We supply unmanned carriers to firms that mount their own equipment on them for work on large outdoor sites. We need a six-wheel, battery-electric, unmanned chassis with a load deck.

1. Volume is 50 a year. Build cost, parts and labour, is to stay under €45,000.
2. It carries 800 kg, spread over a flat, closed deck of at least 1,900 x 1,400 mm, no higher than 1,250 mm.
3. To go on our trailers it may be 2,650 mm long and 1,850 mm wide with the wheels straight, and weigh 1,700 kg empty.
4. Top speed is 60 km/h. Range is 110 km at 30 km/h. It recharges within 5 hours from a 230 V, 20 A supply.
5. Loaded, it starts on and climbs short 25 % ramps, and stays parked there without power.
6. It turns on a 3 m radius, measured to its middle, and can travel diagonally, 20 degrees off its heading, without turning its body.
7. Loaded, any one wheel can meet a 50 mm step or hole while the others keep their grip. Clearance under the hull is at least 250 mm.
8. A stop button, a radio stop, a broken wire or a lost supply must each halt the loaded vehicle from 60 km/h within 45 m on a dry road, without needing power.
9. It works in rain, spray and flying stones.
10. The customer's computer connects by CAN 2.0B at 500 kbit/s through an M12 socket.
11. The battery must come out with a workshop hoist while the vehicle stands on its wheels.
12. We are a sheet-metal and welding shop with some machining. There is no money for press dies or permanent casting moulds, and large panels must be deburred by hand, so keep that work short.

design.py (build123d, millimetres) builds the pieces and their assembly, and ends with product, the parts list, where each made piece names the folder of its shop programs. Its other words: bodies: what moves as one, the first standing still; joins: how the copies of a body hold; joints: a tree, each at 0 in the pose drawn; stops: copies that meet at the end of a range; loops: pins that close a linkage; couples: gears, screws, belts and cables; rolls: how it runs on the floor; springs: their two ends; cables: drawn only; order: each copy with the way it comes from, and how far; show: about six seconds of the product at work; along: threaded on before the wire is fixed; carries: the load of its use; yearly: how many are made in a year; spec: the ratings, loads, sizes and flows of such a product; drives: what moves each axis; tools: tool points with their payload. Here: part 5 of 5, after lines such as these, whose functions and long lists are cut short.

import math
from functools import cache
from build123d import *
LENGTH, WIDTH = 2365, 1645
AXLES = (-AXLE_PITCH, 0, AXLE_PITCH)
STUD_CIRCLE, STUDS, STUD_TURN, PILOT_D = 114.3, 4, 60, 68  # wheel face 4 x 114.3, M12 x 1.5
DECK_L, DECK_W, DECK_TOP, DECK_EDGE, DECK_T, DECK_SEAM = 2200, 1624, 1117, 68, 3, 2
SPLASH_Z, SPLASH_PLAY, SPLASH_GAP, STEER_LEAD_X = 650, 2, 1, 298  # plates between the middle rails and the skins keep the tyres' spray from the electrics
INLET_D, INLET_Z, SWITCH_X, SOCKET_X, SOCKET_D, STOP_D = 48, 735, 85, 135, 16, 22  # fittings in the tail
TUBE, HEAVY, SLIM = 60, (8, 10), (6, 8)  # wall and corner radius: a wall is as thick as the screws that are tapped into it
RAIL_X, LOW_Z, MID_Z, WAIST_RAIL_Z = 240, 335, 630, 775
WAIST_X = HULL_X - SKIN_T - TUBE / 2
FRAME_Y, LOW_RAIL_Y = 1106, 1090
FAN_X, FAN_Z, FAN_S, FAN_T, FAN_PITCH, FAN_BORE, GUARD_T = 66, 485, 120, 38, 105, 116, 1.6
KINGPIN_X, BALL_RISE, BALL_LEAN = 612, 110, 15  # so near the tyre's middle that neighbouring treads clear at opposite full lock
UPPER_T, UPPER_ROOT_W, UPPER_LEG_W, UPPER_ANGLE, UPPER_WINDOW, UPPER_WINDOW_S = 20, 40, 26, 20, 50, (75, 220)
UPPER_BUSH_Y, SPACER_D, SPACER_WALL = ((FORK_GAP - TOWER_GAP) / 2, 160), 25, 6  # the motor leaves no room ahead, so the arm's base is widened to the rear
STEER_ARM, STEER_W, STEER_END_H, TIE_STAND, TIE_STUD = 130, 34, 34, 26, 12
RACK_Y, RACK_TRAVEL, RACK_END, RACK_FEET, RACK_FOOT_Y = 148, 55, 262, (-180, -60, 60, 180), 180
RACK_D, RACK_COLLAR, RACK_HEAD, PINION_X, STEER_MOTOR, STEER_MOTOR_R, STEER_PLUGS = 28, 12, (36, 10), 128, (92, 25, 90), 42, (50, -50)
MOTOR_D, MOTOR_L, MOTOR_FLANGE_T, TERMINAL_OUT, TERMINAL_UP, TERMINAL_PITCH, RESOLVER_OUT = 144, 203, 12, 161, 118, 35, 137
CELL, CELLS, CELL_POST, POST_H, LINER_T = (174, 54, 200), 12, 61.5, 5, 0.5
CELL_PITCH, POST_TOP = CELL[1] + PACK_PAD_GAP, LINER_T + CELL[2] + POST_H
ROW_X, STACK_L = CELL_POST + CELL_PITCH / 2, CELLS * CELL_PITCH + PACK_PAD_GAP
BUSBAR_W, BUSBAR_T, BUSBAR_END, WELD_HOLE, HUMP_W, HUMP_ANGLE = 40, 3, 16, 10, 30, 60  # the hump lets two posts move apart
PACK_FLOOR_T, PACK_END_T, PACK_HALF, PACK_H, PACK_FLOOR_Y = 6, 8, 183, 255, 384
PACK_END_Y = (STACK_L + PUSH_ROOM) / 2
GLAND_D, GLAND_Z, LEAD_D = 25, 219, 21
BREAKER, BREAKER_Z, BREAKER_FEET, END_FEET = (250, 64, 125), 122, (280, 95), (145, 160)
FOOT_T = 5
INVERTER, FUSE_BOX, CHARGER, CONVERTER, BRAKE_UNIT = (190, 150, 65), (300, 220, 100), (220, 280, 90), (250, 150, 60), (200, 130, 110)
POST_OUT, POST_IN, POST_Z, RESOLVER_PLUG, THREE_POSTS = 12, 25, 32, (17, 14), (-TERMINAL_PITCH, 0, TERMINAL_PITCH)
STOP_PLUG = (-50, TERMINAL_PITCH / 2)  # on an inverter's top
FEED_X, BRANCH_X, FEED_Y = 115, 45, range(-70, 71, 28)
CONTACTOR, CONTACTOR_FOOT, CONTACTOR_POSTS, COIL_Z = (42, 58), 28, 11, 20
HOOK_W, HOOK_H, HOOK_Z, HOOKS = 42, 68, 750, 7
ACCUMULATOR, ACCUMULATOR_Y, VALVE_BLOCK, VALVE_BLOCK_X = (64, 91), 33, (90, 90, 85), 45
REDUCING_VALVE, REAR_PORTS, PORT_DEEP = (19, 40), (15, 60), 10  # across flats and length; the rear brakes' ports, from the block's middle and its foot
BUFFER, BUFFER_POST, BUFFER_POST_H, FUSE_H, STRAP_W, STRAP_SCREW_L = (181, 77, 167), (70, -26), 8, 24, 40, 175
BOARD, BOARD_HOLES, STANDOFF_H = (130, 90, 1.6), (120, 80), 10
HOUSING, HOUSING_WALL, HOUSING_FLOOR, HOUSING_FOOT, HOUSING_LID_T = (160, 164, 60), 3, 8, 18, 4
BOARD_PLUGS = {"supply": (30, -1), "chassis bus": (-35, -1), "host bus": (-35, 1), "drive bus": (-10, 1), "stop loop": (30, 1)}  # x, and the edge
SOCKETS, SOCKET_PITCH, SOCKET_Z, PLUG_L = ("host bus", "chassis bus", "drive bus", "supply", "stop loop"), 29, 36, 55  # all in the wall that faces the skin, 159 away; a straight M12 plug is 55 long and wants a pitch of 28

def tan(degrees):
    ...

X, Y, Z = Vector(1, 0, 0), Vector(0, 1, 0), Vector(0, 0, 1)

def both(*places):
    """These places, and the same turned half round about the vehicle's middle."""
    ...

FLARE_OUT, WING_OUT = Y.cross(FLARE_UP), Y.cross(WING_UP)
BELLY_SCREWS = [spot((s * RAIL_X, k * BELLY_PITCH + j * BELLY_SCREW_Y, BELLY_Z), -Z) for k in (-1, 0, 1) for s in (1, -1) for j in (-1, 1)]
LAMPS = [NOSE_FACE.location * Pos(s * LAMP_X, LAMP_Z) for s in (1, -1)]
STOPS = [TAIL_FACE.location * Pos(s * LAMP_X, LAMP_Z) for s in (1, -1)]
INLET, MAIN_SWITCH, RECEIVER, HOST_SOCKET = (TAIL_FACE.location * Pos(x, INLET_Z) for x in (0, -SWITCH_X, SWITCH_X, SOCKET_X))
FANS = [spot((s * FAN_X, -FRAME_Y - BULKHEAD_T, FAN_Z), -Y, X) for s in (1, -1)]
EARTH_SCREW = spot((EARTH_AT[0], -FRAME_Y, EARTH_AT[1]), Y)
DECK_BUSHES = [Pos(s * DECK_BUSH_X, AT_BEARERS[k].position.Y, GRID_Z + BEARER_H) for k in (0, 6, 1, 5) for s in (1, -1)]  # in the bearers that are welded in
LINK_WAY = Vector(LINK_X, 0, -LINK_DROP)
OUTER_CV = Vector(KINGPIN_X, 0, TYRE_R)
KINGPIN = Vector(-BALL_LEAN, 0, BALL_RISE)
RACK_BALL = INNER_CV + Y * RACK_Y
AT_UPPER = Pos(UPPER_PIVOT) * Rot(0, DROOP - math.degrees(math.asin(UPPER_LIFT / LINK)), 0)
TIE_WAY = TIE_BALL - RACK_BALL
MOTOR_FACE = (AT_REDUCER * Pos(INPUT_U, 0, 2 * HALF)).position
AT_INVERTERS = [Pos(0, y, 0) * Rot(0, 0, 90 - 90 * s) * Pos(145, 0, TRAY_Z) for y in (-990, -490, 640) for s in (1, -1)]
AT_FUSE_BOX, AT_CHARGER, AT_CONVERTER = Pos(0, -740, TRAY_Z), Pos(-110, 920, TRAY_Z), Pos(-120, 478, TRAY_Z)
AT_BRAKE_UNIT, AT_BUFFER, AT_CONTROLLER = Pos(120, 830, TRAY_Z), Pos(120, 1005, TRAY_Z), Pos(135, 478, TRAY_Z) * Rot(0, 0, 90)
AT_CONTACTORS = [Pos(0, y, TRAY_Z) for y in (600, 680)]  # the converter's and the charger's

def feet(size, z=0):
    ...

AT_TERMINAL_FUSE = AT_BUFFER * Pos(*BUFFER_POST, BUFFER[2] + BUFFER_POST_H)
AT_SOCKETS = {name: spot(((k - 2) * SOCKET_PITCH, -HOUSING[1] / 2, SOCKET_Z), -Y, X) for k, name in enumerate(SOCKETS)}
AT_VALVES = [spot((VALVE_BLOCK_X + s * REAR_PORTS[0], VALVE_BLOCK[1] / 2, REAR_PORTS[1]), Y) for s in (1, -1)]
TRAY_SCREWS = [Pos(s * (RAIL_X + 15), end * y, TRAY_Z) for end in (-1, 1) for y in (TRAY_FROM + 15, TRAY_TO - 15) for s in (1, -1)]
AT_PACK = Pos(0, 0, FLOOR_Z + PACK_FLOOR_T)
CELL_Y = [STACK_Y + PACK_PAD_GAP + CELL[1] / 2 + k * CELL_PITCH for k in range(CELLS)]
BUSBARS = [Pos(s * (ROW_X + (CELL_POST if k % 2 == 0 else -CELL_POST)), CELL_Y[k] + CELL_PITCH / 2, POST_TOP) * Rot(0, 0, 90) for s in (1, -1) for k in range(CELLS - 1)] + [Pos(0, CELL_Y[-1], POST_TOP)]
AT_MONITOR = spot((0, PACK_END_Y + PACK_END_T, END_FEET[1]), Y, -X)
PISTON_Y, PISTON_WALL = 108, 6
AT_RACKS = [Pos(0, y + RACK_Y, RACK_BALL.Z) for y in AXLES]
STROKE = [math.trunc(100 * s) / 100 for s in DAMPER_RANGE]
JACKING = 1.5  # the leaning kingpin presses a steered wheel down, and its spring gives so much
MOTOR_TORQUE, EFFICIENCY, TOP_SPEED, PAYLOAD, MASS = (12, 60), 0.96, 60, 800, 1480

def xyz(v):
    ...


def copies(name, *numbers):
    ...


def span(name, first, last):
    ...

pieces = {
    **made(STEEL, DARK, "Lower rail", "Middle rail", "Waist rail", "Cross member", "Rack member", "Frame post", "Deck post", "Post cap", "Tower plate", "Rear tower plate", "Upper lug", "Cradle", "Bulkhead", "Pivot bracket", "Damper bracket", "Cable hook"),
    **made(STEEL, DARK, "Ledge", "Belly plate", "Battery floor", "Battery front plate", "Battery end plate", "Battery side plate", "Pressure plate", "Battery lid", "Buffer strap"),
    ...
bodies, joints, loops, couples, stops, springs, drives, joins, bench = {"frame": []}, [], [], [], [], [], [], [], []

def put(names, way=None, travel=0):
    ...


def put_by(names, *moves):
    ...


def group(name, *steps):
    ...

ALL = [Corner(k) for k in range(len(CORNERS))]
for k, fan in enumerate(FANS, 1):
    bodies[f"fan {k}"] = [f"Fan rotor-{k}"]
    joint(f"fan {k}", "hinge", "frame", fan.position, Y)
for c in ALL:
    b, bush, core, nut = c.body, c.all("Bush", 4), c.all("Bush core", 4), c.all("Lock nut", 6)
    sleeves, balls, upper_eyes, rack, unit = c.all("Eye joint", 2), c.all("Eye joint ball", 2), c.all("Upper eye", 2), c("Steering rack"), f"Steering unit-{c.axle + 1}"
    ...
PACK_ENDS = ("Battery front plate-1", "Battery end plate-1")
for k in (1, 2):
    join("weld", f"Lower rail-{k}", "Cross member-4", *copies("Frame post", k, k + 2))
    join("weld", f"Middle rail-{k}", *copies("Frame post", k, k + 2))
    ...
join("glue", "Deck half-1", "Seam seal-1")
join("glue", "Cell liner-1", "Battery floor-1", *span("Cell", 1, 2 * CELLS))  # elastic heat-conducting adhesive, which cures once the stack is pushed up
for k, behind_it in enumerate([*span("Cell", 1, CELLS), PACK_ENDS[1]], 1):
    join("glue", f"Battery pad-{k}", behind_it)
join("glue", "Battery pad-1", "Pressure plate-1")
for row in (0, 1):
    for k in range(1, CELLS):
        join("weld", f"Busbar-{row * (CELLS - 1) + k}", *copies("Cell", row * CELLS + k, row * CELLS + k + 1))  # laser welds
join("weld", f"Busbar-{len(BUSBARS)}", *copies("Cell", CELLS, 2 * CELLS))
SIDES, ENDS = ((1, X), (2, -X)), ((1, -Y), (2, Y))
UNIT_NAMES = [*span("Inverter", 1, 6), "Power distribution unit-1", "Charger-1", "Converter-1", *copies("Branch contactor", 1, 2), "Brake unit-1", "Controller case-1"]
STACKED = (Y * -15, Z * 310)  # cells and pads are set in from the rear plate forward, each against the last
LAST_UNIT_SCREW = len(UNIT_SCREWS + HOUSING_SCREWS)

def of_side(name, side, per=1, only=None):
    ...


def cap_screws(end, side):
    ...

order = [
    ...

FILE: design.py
    *(put_by([c("Lock nut", k, 6) for c in ALL], way * 25, Z * -200) for k, way in enumerate((Y, -Y))), put([c("Lock nut", 2, 6) for c in ALL], -Y, 70),
    *(put_by(of_side("Lock nut", k, 6, (4,)), Y * -26, way * 150, Z * 600) for k, way in SIDES),
    *(put(f"Earth screw-{k}", -way, 30) for k, way in ENDS), put(span("Grommet", 1, 30), Z, 10),
    *(step for k, way in SIDES for step in (put(of_side("Arch liner", k), way, 200), put(of_side("Liner screw, thread lock", k, 4), way, 120))),
    put(["Front tray-1", "Rear tray-1"], Z, 420), put(span("Tray screw, thread lock", 1, len(TRAY_SCREWS)), Z, 60), put(UNIT_NAMES + ["Buffer battery-1"], Z, 420), put(span("Unit screw, thread lock", 1, LAST_UNIT_SCREW), Z, 200),
    put_by(copies("Proportioning valve", 1, 2), Y * 14, Z * 150), put(["Terminal fuse-1", *copies("Brake accumulator", 1, 2)], Z, 100), put(span("Standoff", 1, 4), Z, 100), put("Controller board-1", Z, 400), put(span("Board screw, thread lock", 1, 4), Z, 100), put(["Controller lid-1", "Buffer strap-1"], Z, 420), put(span("Lid screw, thread lock", 1, 4) + span("Strap screw, nylon patch", 1, 2), Z, 250),
    group("deck grid", put("Side bearer-1"), put(span("Axle bearer", 1, 2) + span("Cross bearer", 1, 2), -X, 50), put("Side bearer-2", -X, 50), put(span("Corner bearer", 1, 4), Z, 80), put(copies("End bearer", 1, 2), Z, 80), put(span("Bearer seat", 1, 6) + copies("Ledge", 1, 2), -Z, 50), put(span("Deck bush", 1, len(DECK_BUSHES)), -Z, 80)),
    put("@deck grid", Z, 100), put(copies("Grid screw, thread lock", 1, 2, 5, 6), Z, 100),
    *(group(f"push screw {k}", put(f"Push screw, thread lock-{k}"), put(f"Push screw nut-{k}", Y, 60)) for k in (1, 2)),
    group("battery", put("Battery floor-1"), put(PACK_ENDS, Z, 30), put(copies("Battery side plate", 1, 2), Z, 310), put("Cell liner-1", Z, 310), put_by(f"Battery pad-{CELLS + 1}", *STACKED),
          *(put_by(names, *STACKED) for k in range(CELLS, 0, -1) for names in (copies("Cell", k, CELLS + k), f"Battery pad-{k}")), put_by("Pressure plate-1", *STACKED), put(["@push screw 1", "@push screw 2"], -Y, 60),
          put(copies("Battery gland", 1, 2) + ["Battery management unit-1"], Y, 70), put(span("Unit screw, thread lock", LAST_UNIT_SCREW + 1, LAST_UNIT_SCREW + 2), Y, 80),
          put(["Battery breaker-1", "Terminal block-1"], -Y, 60), put(span("Unit screw, thread lock", LAST_UNIT_SCREW + 3, LAST_UNIT_SCREW + 6), -Y, 80),
          put(copies("Terminal bar", 1, 2), Z, 100), put(copies("Terminal screw", 1, 2), Z, 100), put(span("Busbar", 1, len(BUSBARS)), Z, 100), put("Battery lid-1", Z, 310), put(span("Cover screw, thread lock", 1, 4), Z, 280)),
    # For service the deck halves and the three hatch bearers come off; the battery's plug is pulled, and it is hoisted by its ears
    put("@battery", Z, 470), put(span("Battery screw, thread lock", 1, 6), Z, 300),
    put(span("Hatch bearer", 1, 3), Z, 100), put(copies("Grid screw, thread lock", 3, 4) + span("Grid screw, thread lock", 7, 12), Z, 100),
    put(span("Belly plate", 1, 3), -Z, 100), put(span("Belly screw, thread lock", 1, len(BELLY_SCREWS)), -Z, 30),
    *(put([f"Fan frame-{k}", f"Fan rotor-{k}"], -Y, 60) for k in (1, 2)), put(copies("Fan guard", 1, 2), -Y, 30), put(span("Fan screw, thread lock", 1, 4), -Y, 60),
    *(step for k, way in SIDES for step in (
        group(f"skin {k}", put(f"Side skin-{k}"), put(of_side("Cowl", k), way, 30)), put(f"@skin {k}", way, 110), put(span("Skin screw, thread lock", 8 * k - 7, 8 * k), way, 30),
        group(f"flare {k}", put(f"Flare-{k}"), put(f"Wing-{k}", Z, 30), put(f"Corner plate-{k}", -Y, 50), put(f"Corner plate-{5 - k}", Y, 50)), put(f"@flare {k}", way - Z, 60),
        put(span("Blind rivet", 10 * k - 9, 10 * k), way - Z, 30), put(span("Blind rivet", 10 * k + 11, 10 * k + 20), way * WING_OUT.X + Z * WING_OUT.Z, 30))),
    *(step for k, way in ENDS for step in (put(f"End panel-{k}", way, 120), put(f"Brow-{k}", way, 60), put(span("Blind rivet", 37 + 4 * k, 38 + 4 * k), SIDES[k - 1][1] - Z, 30), put(span("Blind rivet", 39 + 4 * k, 40 + 4 * k), SIDES[2 - k][1] - Z, 30))),
    group("nose", put("Nose-1"), put("Gusset-1", X, 20), put("Gusset-2", -X, 20), put(span("Clinch nut", 1, 4), -X, 20), put(span("Clinch nut", 5, 8), X, 20), *(put([f"Headlamp-{k}", f"Headlamp lens-{k}"], -Y, 70) for k in (1, 2)), put(copies("Headlamp ring", 1, 2), Y, 70)),
    group("tail", put("Tail-1"), put("Gusset-3", -X, 20), put("Gusset-4", X, 20), put(span("Clinch nut", 9, 12), X, 20), put(span("Clinch nut", 13, 16), -X, 20), *(put([f"Emergency stop-{k}", f"Emergency stop head-{k}"], Y, 70) for k in (1, 2)),
          put(["Main switch-1", "Charge inlet-1", "Host socket-1", "Radio receiver-1"], Y, 70), put(copies("Emergency stop nut", 1, 2) + ["Charge inlet nut-1", "Main switch nut-1"] + copies("Panel nut", 1, 2), -Y, 70)),
    put("@nose", -Y, 100), put("@tail", Y, 100), *(put(cap_screws(1, k) + cap_screws(2, k), way, 30) for k, way in SIDES),
    *(step for k, way in SIDES for step in (put(["@" + c.body("tyre") for c in ALL[k - 1::2]], way, 260), put(of_side("Wheel nut", k, STUDS), way, 100), put(of_side("Centre cap", k), way, 100))),
    *(put(f"Deck gasket-{k}", way, 30) for k, way in SIDES), put("Deck half-1", Z, 100), put("Seam seal-1", Y, 30), put("Deck half-2", Z, 100), put(span("Deck plug, nylon patch", 1, len(DECK_BUSHES)), Z, 30),
    *(step for (k, side), (_, end) in zip(SIDES, ENDS) for step in (put(span("Deck screw, thread lock", 9 * k - 8, 9 * k - 3), side, 30), put(span("Deck screw, thread lock", 9 * k - 2, 9 * k), end, 30))),
]

# ---------------------------------------------------------------- wiring
# Rails
#   76.8 V: 24 cells of 202 Ah -> terminal bars -> terminal block and breaker on the pack (400 A fuse, two-pole service plug) -> 120 mm2 pair -> distribution unit. The controller caps the pack at 400 A, the six motors' rated draw.
#           Behind its two contactors and precharge: a fused 25 mm2 pair to each inverter (80 A, 300 A for 10 s). Ahead of them, each by a fuse and a branch contactor of its own: the charger (46 A) and the converter (42 A).
#           The management unit holds these two in. It opens the charger's at 3.65 V on any cell or outside 0 to 55 C, and the converter's at 2.8 V or 60 C; by CAN it has the controller open the drive contactors.
#   13.8 V: converter (217 A) -> 70 mm2 pair -> buffer battery -> 250 A fuse on its post -> main switch in the tail -> 70 mm2 pair -> distribution unit
#           -> three steering units (60 A each), brake unit (40 A), lamps (5 A), fans (1.2 A), controller (2 A, 6 A while a contactor pulls in),
#           management unit with both branch contactors (0.6 A), radio receiver (0.2 A): 229 A with all at their peak.
#           A second feed runs from the battery's 40 A fuse straight to the brake unit, which sleeps on under 1 mA. With the main switch off nothing else draws, from either battery.
#   3.3 V:  the controller board's own converter, 0.15 A.
#   230 V:  charge inlet -> charger, 3 x 2.5 mm2 with earth, 18 A, fused at the wall and in the charger.
#   Earth:  6 mm2 from the inlet to a screw of its own in the rear bulkhead, and on to the charger's case. The distribution unit's case goes to the front one. The 76.8 V rail floats.
# Liners and splash plates keep the tyres' spray out of the bay, and its leads pass the plates in grommets; every unit and plug is sealed as well. The looms are tied in the hooks and the hoses to the upper arms; ties and plugs are left out
# Drivers and inputs
#   Each wheel motor: its inverter, by three 25 mm2 phase cables. Its resolver and winding sensor: the same inverter, by a shielded 8-core cable.
#   Each steering motor and its absolute encoder: its channel of the driver in its unit, by a flat 2 x 10 mm2 feed and the chassis CAN.
#   Six calipers: the brake unit, by pipe and hose, the two rear ones through a proportioning valve each. Their parking actuators: the brake unit's bridges, axle by axle, by 2 x 2.5 mm2; together they hold 14.7 kN.
#   Cell voltages and thermistors: the management unit, by two looms through the rear glands. Each branch contactor's coil: a driver of that unit, by a pair of its own.
#   Management unit and radio receiver: a 2 A fuse each in the distribution unit, by 2 x 0.75 mm2.
#   Lamps and fans: relays in the distribution unit, switched by the controller's outputs.
#   Two stop buttons and the radio stop: a loop of two channels, each with a fuse and a test-pulsed switch of its own on the board. Each channel holds in one contactor, holds shut one emergency valve of the brake unit, and runs on to the stop inputs of the six inverters (10 mA each).
#     A stop, a broken wire, a dead controller or a lost supply cuts the drives and lets both accumulators into the calipers, with no power: 75 bar at the front and the middle and 20 at the rear, 2820, 1410 and 370 N a tyre.
#     That is 0.41 g laden and 0.62 g bare, for which front, middle and rear tyres need a friction of 0.47, 0.37, 0.24 and 0.68, 0.57, 0.50: on a slippery road the front locks first. In reverse the controller allows 10 km/h.
#     The test pulses last 0.3 ms, and the stop inputs ignore gaps under 0.5 ms. Within 1 ms of a stop, before the contactors part, an inverter whose motor runs over 4000 rpm shorts its phases, and a slower one shuts off; it does the same by itself at 95 V, fed from its own link.
#     So no motor charges a link that has lost the battery, and the links (200 V) bear the motors' whole 143 V at top speed.
#     The brake unit then sets the parking actuators from its second feed. Steering stays alive. The controller gives no drive until both accumulators are charged. If brake unit or inverters report by CAN that one channel is dead, it drops both: a wire broken behind the brake unit opens no valve by itself.
#   Drive CAN: controller -> six inverters. Chassis CAN: controller -> management unit -> steering units -> brake unit -> charger -> receiver. Host CAN: controller -> tail socket.

ORANGE, RED, DULL, GREY, YELLOW = "orange plastic", "red plastic", "black rubber", "grey plastic", "yellow plastic"
cables = []


def rounded(d, points):
    """A run of straights, with bends of five diameters' radius where there is room."""
    legs = [b - a for a, b in zip(points, points[1:])]
    through = [(points[0], legs[0])]
    for k, (u, v) in enumerate(zip(legs, legs[1:])):
        cut = min(5 * d * tan(u.get_angle(v) / 2), u.length / (2 if k else 1), v.length / (2 if k < len(legs) - 2 else 1))
        through += [(points[k + 1] - u.normalized() * cut, u), (points[k + 1] + v.normalized() * cut, v)]
    through.append((points[-1], legs[-1]))
    return [["frame", xyz(p), xyz(w.normalized())] for k, (p, w) in enumerate(through) if not k or (p - through[k - 1][0]).length > 0.5]


def cable(d, finish, points, then=()):
    cables.append({"d": d, "finish": finish, "through": rounded(d, points) + list(then)})


def level(lead, z):
    return Vector(lead[-1].X, lead[-1].Y, z)


def arch(d, finish, a, b, high):
    """From one terminal over to another; a lead is the way from its terminal to where it is free to rise."""
    cable(d, finish, [*a, level(a, high), level(b, high), *reversed(b)])


def to_lane(lead, lane, toward, high):
    x, y, z = lane[0], lead[-1].Y, lane[1]
    if lead[-1].X == x:
        return [*lead, Vector(x, y, z)]
    return [*lead, level(lead, high), Vector(x, y, high), Vector(x, y + math.copysign(110, toward - y), z)]


def loom(d, finish, a, b, lane, high=840):
    """From one terminal to another along a waist rail, in its hooks; lane: x and z."""
    cable(d, finish, to_lane(a, lane, b[-1].Y, high) + to_lane(b, lane, a[-1].Y, high)[::-1])


def post(at, size, x, y):
    return [(at * Pos(x, y, size[2] + POST_OUT)).position]


def plug(at, size, y):
    return post(at, size, POST_IN - size[0] / 2, y)


def fuse_post(x, y):
    return post(AT_FUSE_BOX, FUSE_BOX, x, y)


def behind(place, deep, aside=0, reach=30):
    """From the back of a fitting in nose or tail, through the bulkhead."""
    p = (place * Pos(aside, 0, -deep)).position
    return [p, Vector(p.X, math.copysign(FRAME_Y - reach, p.Y), p.Z)]


def inner_lead(name):
    """From the board to its socket in the case's wall; from the far edge it turns back over the board."""
    (x, edge), socket = BOARD_PLUGS[name], AT_SOCKETS[name].position + Y * HOUSING_WALL
    start, over = Vector(x, edge * (BOARD[1] / 2 - 4), HOUSING_FLOOR + STANDOFF_H + BOARD[2] + 3), HOUSING[2] - 6
    way = [start + Y * 32, Vector(x, start.Y + 32, over), Vector(socket.X, -30, over), socket + Y * 18] if edge > 0 else [start - Y * 10, socket + Y * 8]
    return [(AT_CONTROLLER * Pos(p)).position for p in (start, *way, socket)]


def board_plug(name):
    """Straight out past the length of its plug, and then up, aside of the cable hook."""
    socket = AT_SOCKETS[name]
    return [(AT_CONTROLLER * socket * Pos(share * socket.position.X, up, POST_OUT + out)).position for share, up, out in ((0, 0, 0), (0, 0, PLUG_L + 28), (-0.3, 38, PLUG_L + 28))]


def steering_plug(axle, x, lane):
    p = AT_RACKS[axle].position + Vector(x, STEER_MOTOR[0], STEER_MOTOR[1] + STEER_MOTOR_R + POST_OUT)
    out, low = math.copysign(STEER_LEAD_X, lane[0]), MID_Z - TUBE + x / 10
    return [p, Vector(p.X, p.Y, low), Vector(out, p.Y, low), Vector(out, p.Y, SPLASH_Z + 15), Vector(lane[0], p.Y, SPLASH_Z + 55)]


def lane(side, column, row):
    return side * (WAIST_X - TUBE / 2 - 7 - 11 * column), HOOK_Z + 8 + 11 * row


# From its last tie on the upper arm each hose hangs in a loop, which gives what lock and droop take; points from the wheel's joint
HOSE_TIE_S, HOSE_LOOP = 120, (("upper arm", (-135, -105, 150), (0.5, -0.4, -1)), ("knuckle", (-135, -PISTON_Y - 15, 25), (0, 0, -1)), ("knuckle", (-85, -PISTON_Y - 10, -15), (1, 0, 0.1)))

for c, inverter in zip(ALL, AT_INVERTERS):
    centre = inverter.position
    for k in (-1, 0, 1):
        start = centre + c.way(Vector(INVERTER[0] / 2 + POST_OUT, k * TERMINAL_PITCH, POST_Z))
        end = c.at(MOTOR_FACE + Vector(TERMINAL_OUT, k * TERMINAL_PITCH, TERMINAL_UP))
        high = start.Z + 14 * abs(k - 1) + 3 * k if c.axle == 1 else start.Z
        cable(10, ORANGE, [start, *([Vector(end.X, start.Y, high), Vector(end.X, end.Y, high + 8 * (k + 1))] if c.axle == 1 else [Vector(end.X, end.Y, high)]), end])
    start, end = (inverter * Pos(INVERTER[0] / 2 + POST_OUT, *RESOLVER_PLUG)).position, c.at(MOTOR_FACE + Vector(RESOLVER_OUT, 0, MOTOR_D / 2 + 34))
    cable(6, GREY, [start, *[Vector(end.X, start.Y, start.Z)] * (c.axle == 1), Vector(end.X, end.Y, start.Z), end])
    for pole in (0, 1):
        ends = fuse_post(c.side * FEED_X, FEED_Y[2 * c.axle + pole]), plug(inverter, INVERTER, c.side * TERMINAL_PITCH * (2 * pole - 1))
        if c.axle < 2:
            arch(10, ORANGE, *ends, 825 + 35 * c.axle + 14 * abs(pole + c.axle - 1))
        else:
            loom(10, ORANGE, *ends, lane(c.side, pole, 0), 825 + 14 * pole)

    for k, (d, finish) in enumerate([(6, DULL), (5, GREY)]):
        port = (AT_BRAKE_UNIT * Pos(VALVE_BLOCK_X + 38 * c.side, 12 * (2 * c.axle + k) - 30, VALVE_BLOCK[2])).position
        x, z = lane(c.side, 2, 1 + c.axle + k / 2)
        y, high = c.y + UPPER_BUSH_Y[0] - 7 - 8 * k, 875 + 8 * c.axle
        lead = [(AT_BRAKE_UNIT * AT_VALVES[c.side < 0] * Pos(0, 0, REDUCING_VALVE[1] + out)).position for out in (0, 24)] if (c.axle, k) == (2, 0) else [port]
        points = [port, level([port], high), Vector(x, port.Y, high), Vector(x, port.Y - 70, z), Vector(x, y, z)] if c.axle < 2 else [*lead, level(lead, high), Vector(x, y, high)]
        cable(d, finish, points + [Vector(x, y, MID_Z - 30), Vector(c.side * (WAIST_X - 20), y, MID_Z - 30)], [
            [c.body("upper arm"), xyz(c.at((AT_UPPER * Pos(HOSE_TIE_S, UPPER_BUSH_Y[0] - 7 - 8 * k, (UPPER_T + d) / 2 + 2)).position)), xyz(c.way(LINK_WAY.normalized() - Y * 0.6).normalized())],
            *([c.body(body), xyz(c.at(OUTER_CV + Vector(at) - Y * 8 * k)), xyz(c.way(Vector(way)).normalized())] for body, at, way in HOSE_LOOP),
            [c.body("knuckle"), xyz(c.at(OUTER_CV + Vector(0, -PISTON_Y, 10 - 20 * k))), xyz(c.out)]])

for name in BOARD_PLUGS:
    cable(5, GREY, inner_lead(name))

for s in (1, -1):
    first, last = ((AT_PACK * Pos(s * x, y, GLAND_Z)).position for x, y in ((BRANCH_X, -PACK_END_Y - PACK_END_T - BREAKER[1] - POST_OUT), (ROW_X, PACK_END_Y + PACK_END_T)))
    tap = (AT_PACK * Pos(s * (ROW_X + CELL_POST - 12), CELL_Y[-2] - 6, POST_TOP + BUSBAR_T + 5)).position
    main = fuse_post(s * BRANCH_X, FEED_Y[-1])
    cable(LEAD_D, ORANGE, [first, level(main, first.Z), *main])
    cable(10, GREY, [tap, Vector(last.X, tap.Y, last.Z), last + Y * 85, last + Vector(-s * 30, 85, -80), last + Vector(-s * 30, 30, -80)])
    arch(5, DULL, fuse_post(s * BRANCH_X, FEED_Y[0]), behind(LAMPS[s < 0], 44), 870)
    fan = FANS[s < 0].position + Vector(0, -FAN_T / 2, FAN_S / 2)
    arch(4, DULL, fuse_post(s * BRANCH_X, FEED_Y[0]), [fan, level([fan], INLET_Z), Vector(fan.X, 30 - FRAME_Y, INLET_Z)], 880)

FUSED, MINUS = ([(AT_BUFFER * Pos(s * BUFFER_POST[0], BUFFER_POST[1], BUFFER[2] + BUFFER_POST_H + FUSE_H * (s > 0))).position] for s in (1, -1))
PLUS = [(AT_TERMINAL_FUSE * Pos(0, y, 9)).position for y in (-11, -60)]
arch(15, RED, plug(AT_CONVERTER, CONVERTER, 30), PLUS, 960)
arch(15, DULL, plug(AT_CONVERTER, CONVERTER, 0), MINUS, 925)
arch(15, RED, FUSED, behind(MAIN_SWITCH, 36, -12, 40), 945)
loom(15, RED, behind(MAIN_SWITCH, 36, 12, 40), fuse_post(BRANCH_X, FEED_Y[4]), lane(1, 1.7, 4.5), 975)
loom(15, DULL, MINUS, fuse_post(BRANCH_X, FEED_Y[3]), lane(1, 0.2, 4.5), 995)
MONITOR_PLUGS = [[(AT_PACK * AT_MONITOR * Pos(x, 25, 15)).position] for x in (0, 60, -60, -20, 20)]  # bus in and out, supply, and the two coils
for k, (at, load) in enumerate(zip(AT_CONTACTORS, (plug(AT_CONVERTER, CONVERTER, -30), plug(AT_CHARGER, CHARGER, -TERMINAL_PITCH)))):
    fed, switched = ([(at * Pos(0, s * (2 * k - 1) * CONTACTOR_POSTS, CONTACTOR[1] + POST_OUT)).position] for s in (-1, 1))
    loom(11, ORANGE, fuse_post(-BRANCH_X, FEED_Y[4 - k]), fed, lane(-1, 1 - k, 4), 908 - 13 * k)
    arch(11, ORANGE, switched, load, 845)
    coil = (at * Pos(CONTACTOR[0] / 2 * (1 - 2 * k), 0, COIL_Z)).position
    arch(4, GREY, MONITOR_PLUGS[3 + k], [coil, coil + X * 16 * (1 - 2 * k)], 935)
loom(5, RED, fuse_post(0, FEED_Y[3]), MONITOR_PLUGS[2], lane(1, 2.6, 4), 940)
loom(5, RED, fuse_post(0, FEED_Y[2]), behind(RECEIVER, 18, 4), lane(-1, 2.6, 4), 930)
arch(9, ORANGE, behind(INLET, 40), plug(AT_CHARGER, CHARGER, TERMINAL_PITCH), 830)
FRONT_EARTH, REAR_EARTH = ([(p * Pos(0, 0, z)).position for z in (6, 30)] for p in both(EARTH_SCREW))
for a, b, high in ((behind(INLET, 40), REAR_EARTH, 790), (REAR_EARTH, plug(AT_CHARGER, CHARGER, TERMINAL_PITCH), 810), (FRONT_EARTH, [(AT_FUSE_BOX * feet(FUSE_BOX, FOOT_T + 6)[2]).position], 850)):
    arch(5, "green plastic", a, b, high)
BRAKE_PLUG, SAFETY_PLUG = ([(AT_BRAKE_UNIT * Pos(x, 0, 87)).position] for x in (-55, -75))
arch(9, RED, FUSED, SAFETY_PLUG, 910)
arch(9, DULL, MINUS, SAFETY_PLUG, 890)
loom(9, RED, fuse_post(BRANCH_X, FEED_Y[2]), BRAKE_PLUG, lane(1, 1, 2), 890)
for axle in range(len(AXLES)):
    at = lane(1, 0, 1 + axle) if axle else lane(1, 2, 0)
    loom(10, RED, fuse_post(BRANCH_X if axle else -BRANCH_X, FEED_Y[1]), steering_plug(axle, STEER_PLUGS[0], at), at, 920 + 12 * axle)

SUPPLY, (x, z) = board_plug("supply"), lane(1, 1, 1)
cable(6, DULL, [*to_lane(fuse_post(-BRANCH_X, FEED_Y[2]), (x, z), SUPPLY[-1].Y, 950), Vector(x, SUPPLY[-1].Y - 80, z), level(SUPPLY, z + 20), *reversed(SUPPLY)])
INVERTER_CHAIN = [AT_INVERTERS[k] for k in (4, 5, 3, 1, 0, 2)]
DRIVE_BUS, STOP_INPUTS = [plug(at, INVERTER, 0) for at in INVERTER_CHAIN], [post(at, INVERTER, *STOP_PLUG) for at in INVERTER_CHAIN]
arch(5, GREY, board_plug("drive bus"), DRIVE_BUS[0], 790)
for row, (finish, chain) in enumerate(((GREY, DRIVE_BUS), (YELLOW, STOP_INPUTS))):
    for k, (a, b) in enumerate(zip(chain, chain[1:])):
        loom(5, finish, a, b, lane(-1, 1, 1 + row), 800 + 8 * row) if k == 1 else arch(5, finish, a, b, (800 if k % 2 == 0 else 965) + 8 * row)
arch(5, GREY, board_plug("chassis bus"), MONITOR_PLUGS[0], 915)
BUS_LANES = [lane(-1, 0, 1 + k) for k in range(3)]
loom(5, GREY, MONITOR_PLUGS[1], steering_plug(0, STEER_PLUGS[1], BUS_LANES[0]), BUS_LANES[0], 900)
for k in (1, 2):
    loom(5, GREY, *(steering_plug(axle, STEER_PLUGS[1], BUS_LANES[k]) for axle in (k - 1, k)), BUS_LANES[k])
loom(5, GREY, steering_plug(2, STEER_PLUGS[1], BUS_LANES[0]), BRAKE_PLUG, BUS_LANES[0], 860)
arch(5, GREY, BRAKE_PLUG, plug(AT_CHARGER, CHARGER, 0), 820)
arch(5, GREY, plug(AT_CHARGER, CHARGER, 0), behind(RECEIVER, 18), 870)
arch(5, GREY, board_plug("host bus"), behind(HOST_SOCKET, 18), 850)
STOP_LOOP = [board_plug("stop loop"), behind(STOPS[1], 45), behind(RECEIVER, 18), behind(STOPS[0], 45), SAFETY_PLUG, STOP_INPUTS[0]]
for a, b, high in zip(STOP_LOOP, STOP_LOOP[1:], (960, 790, 800, 880, 868)):
    arch(5, YELLOW, a, b, high)


def rack_for(c, turn):
    """The rack's travel that turns this wheel so many degrees to the left."""
    rod = OUTER_CV + (Y * STEER_ARM).rotate(Axis((0, 0, 0), KINGPIN), c.side * turn) - RACK_BALL
    return round(c.side * (rod.X - math.sqrt(TIE_WAY.length**2 - rod.Y**2 - rod.Z**2)), 1) + 0.0


def pose(roll, bend_r=math.inf, crab=0, bumps=()):
    """So far along the floor, in a left bend of this radius or diagonally at this angle, and these corners at full bump."""
    racks = [rack_for(c, crab - math.degrees(math.atan(c.y / (bend_r - c.side * KINGPIN_X)))) for c in ALL]
    return {"roll": roll, **{c.body("steering"): r for c, r in zip(ALL, racks)}, **{c.body("damper"): STROKE[0] if c.index in bumps else round(-JACKING * (r / RACK_TRAVEL)**2, 2) for c, r in zip(ALL, racks)}}


product = {
    "name": "Six-wheel unmanned AGV chassis",
    "yearly": 50,
    "pieces": pieces,
    "bodies": bodies,
    "joins": joins,
    "joints": joints,
    "loops": loops,
    "couples": couples,
    "stops": stops,
    "springs": springs,
    "drives": drives,
    "rolls": {"along": [0, -1, 0], "wheels": [[c.body("wheel"), c("Tyre")] for c in ALL]},
    "tools": [{"on": "Deck half-1", "at": [0, -DECK_SEAM, DECK_TOP], "payload_kg": PAYLOAD}],
    "carries": [{"on": copies("Deck half", 1, 2), "newtons": round(PAYLOAD * 9.81)}],
    "cables": cables,
    "order": order,
    "show": [
        {"move": pose(600), "seconds": 1.2},
        {"move": pose(1000, bend_r=2400), "seconds": 1.2},
        {"move": pose(700, crab=-20), "seconds": 1.2},
        {"move": pose(500, bumps=(0,)), "seconds": 0.9},
        {"move": pose(300, bumps=(1,)), "seconds": 0.7},
        {"move": pose(0), "light": True, "seconds": 1}],
    "spec": {"size": [WIDTH, LENGTH, DECK_TOP], "grams": MASS * 1000, "volts": 76.8, "watts": 4200, "run_hours": 3.6, "use": "vehicle, outdoor"},  # the mean draw, and 110 km at 30 km/h
}
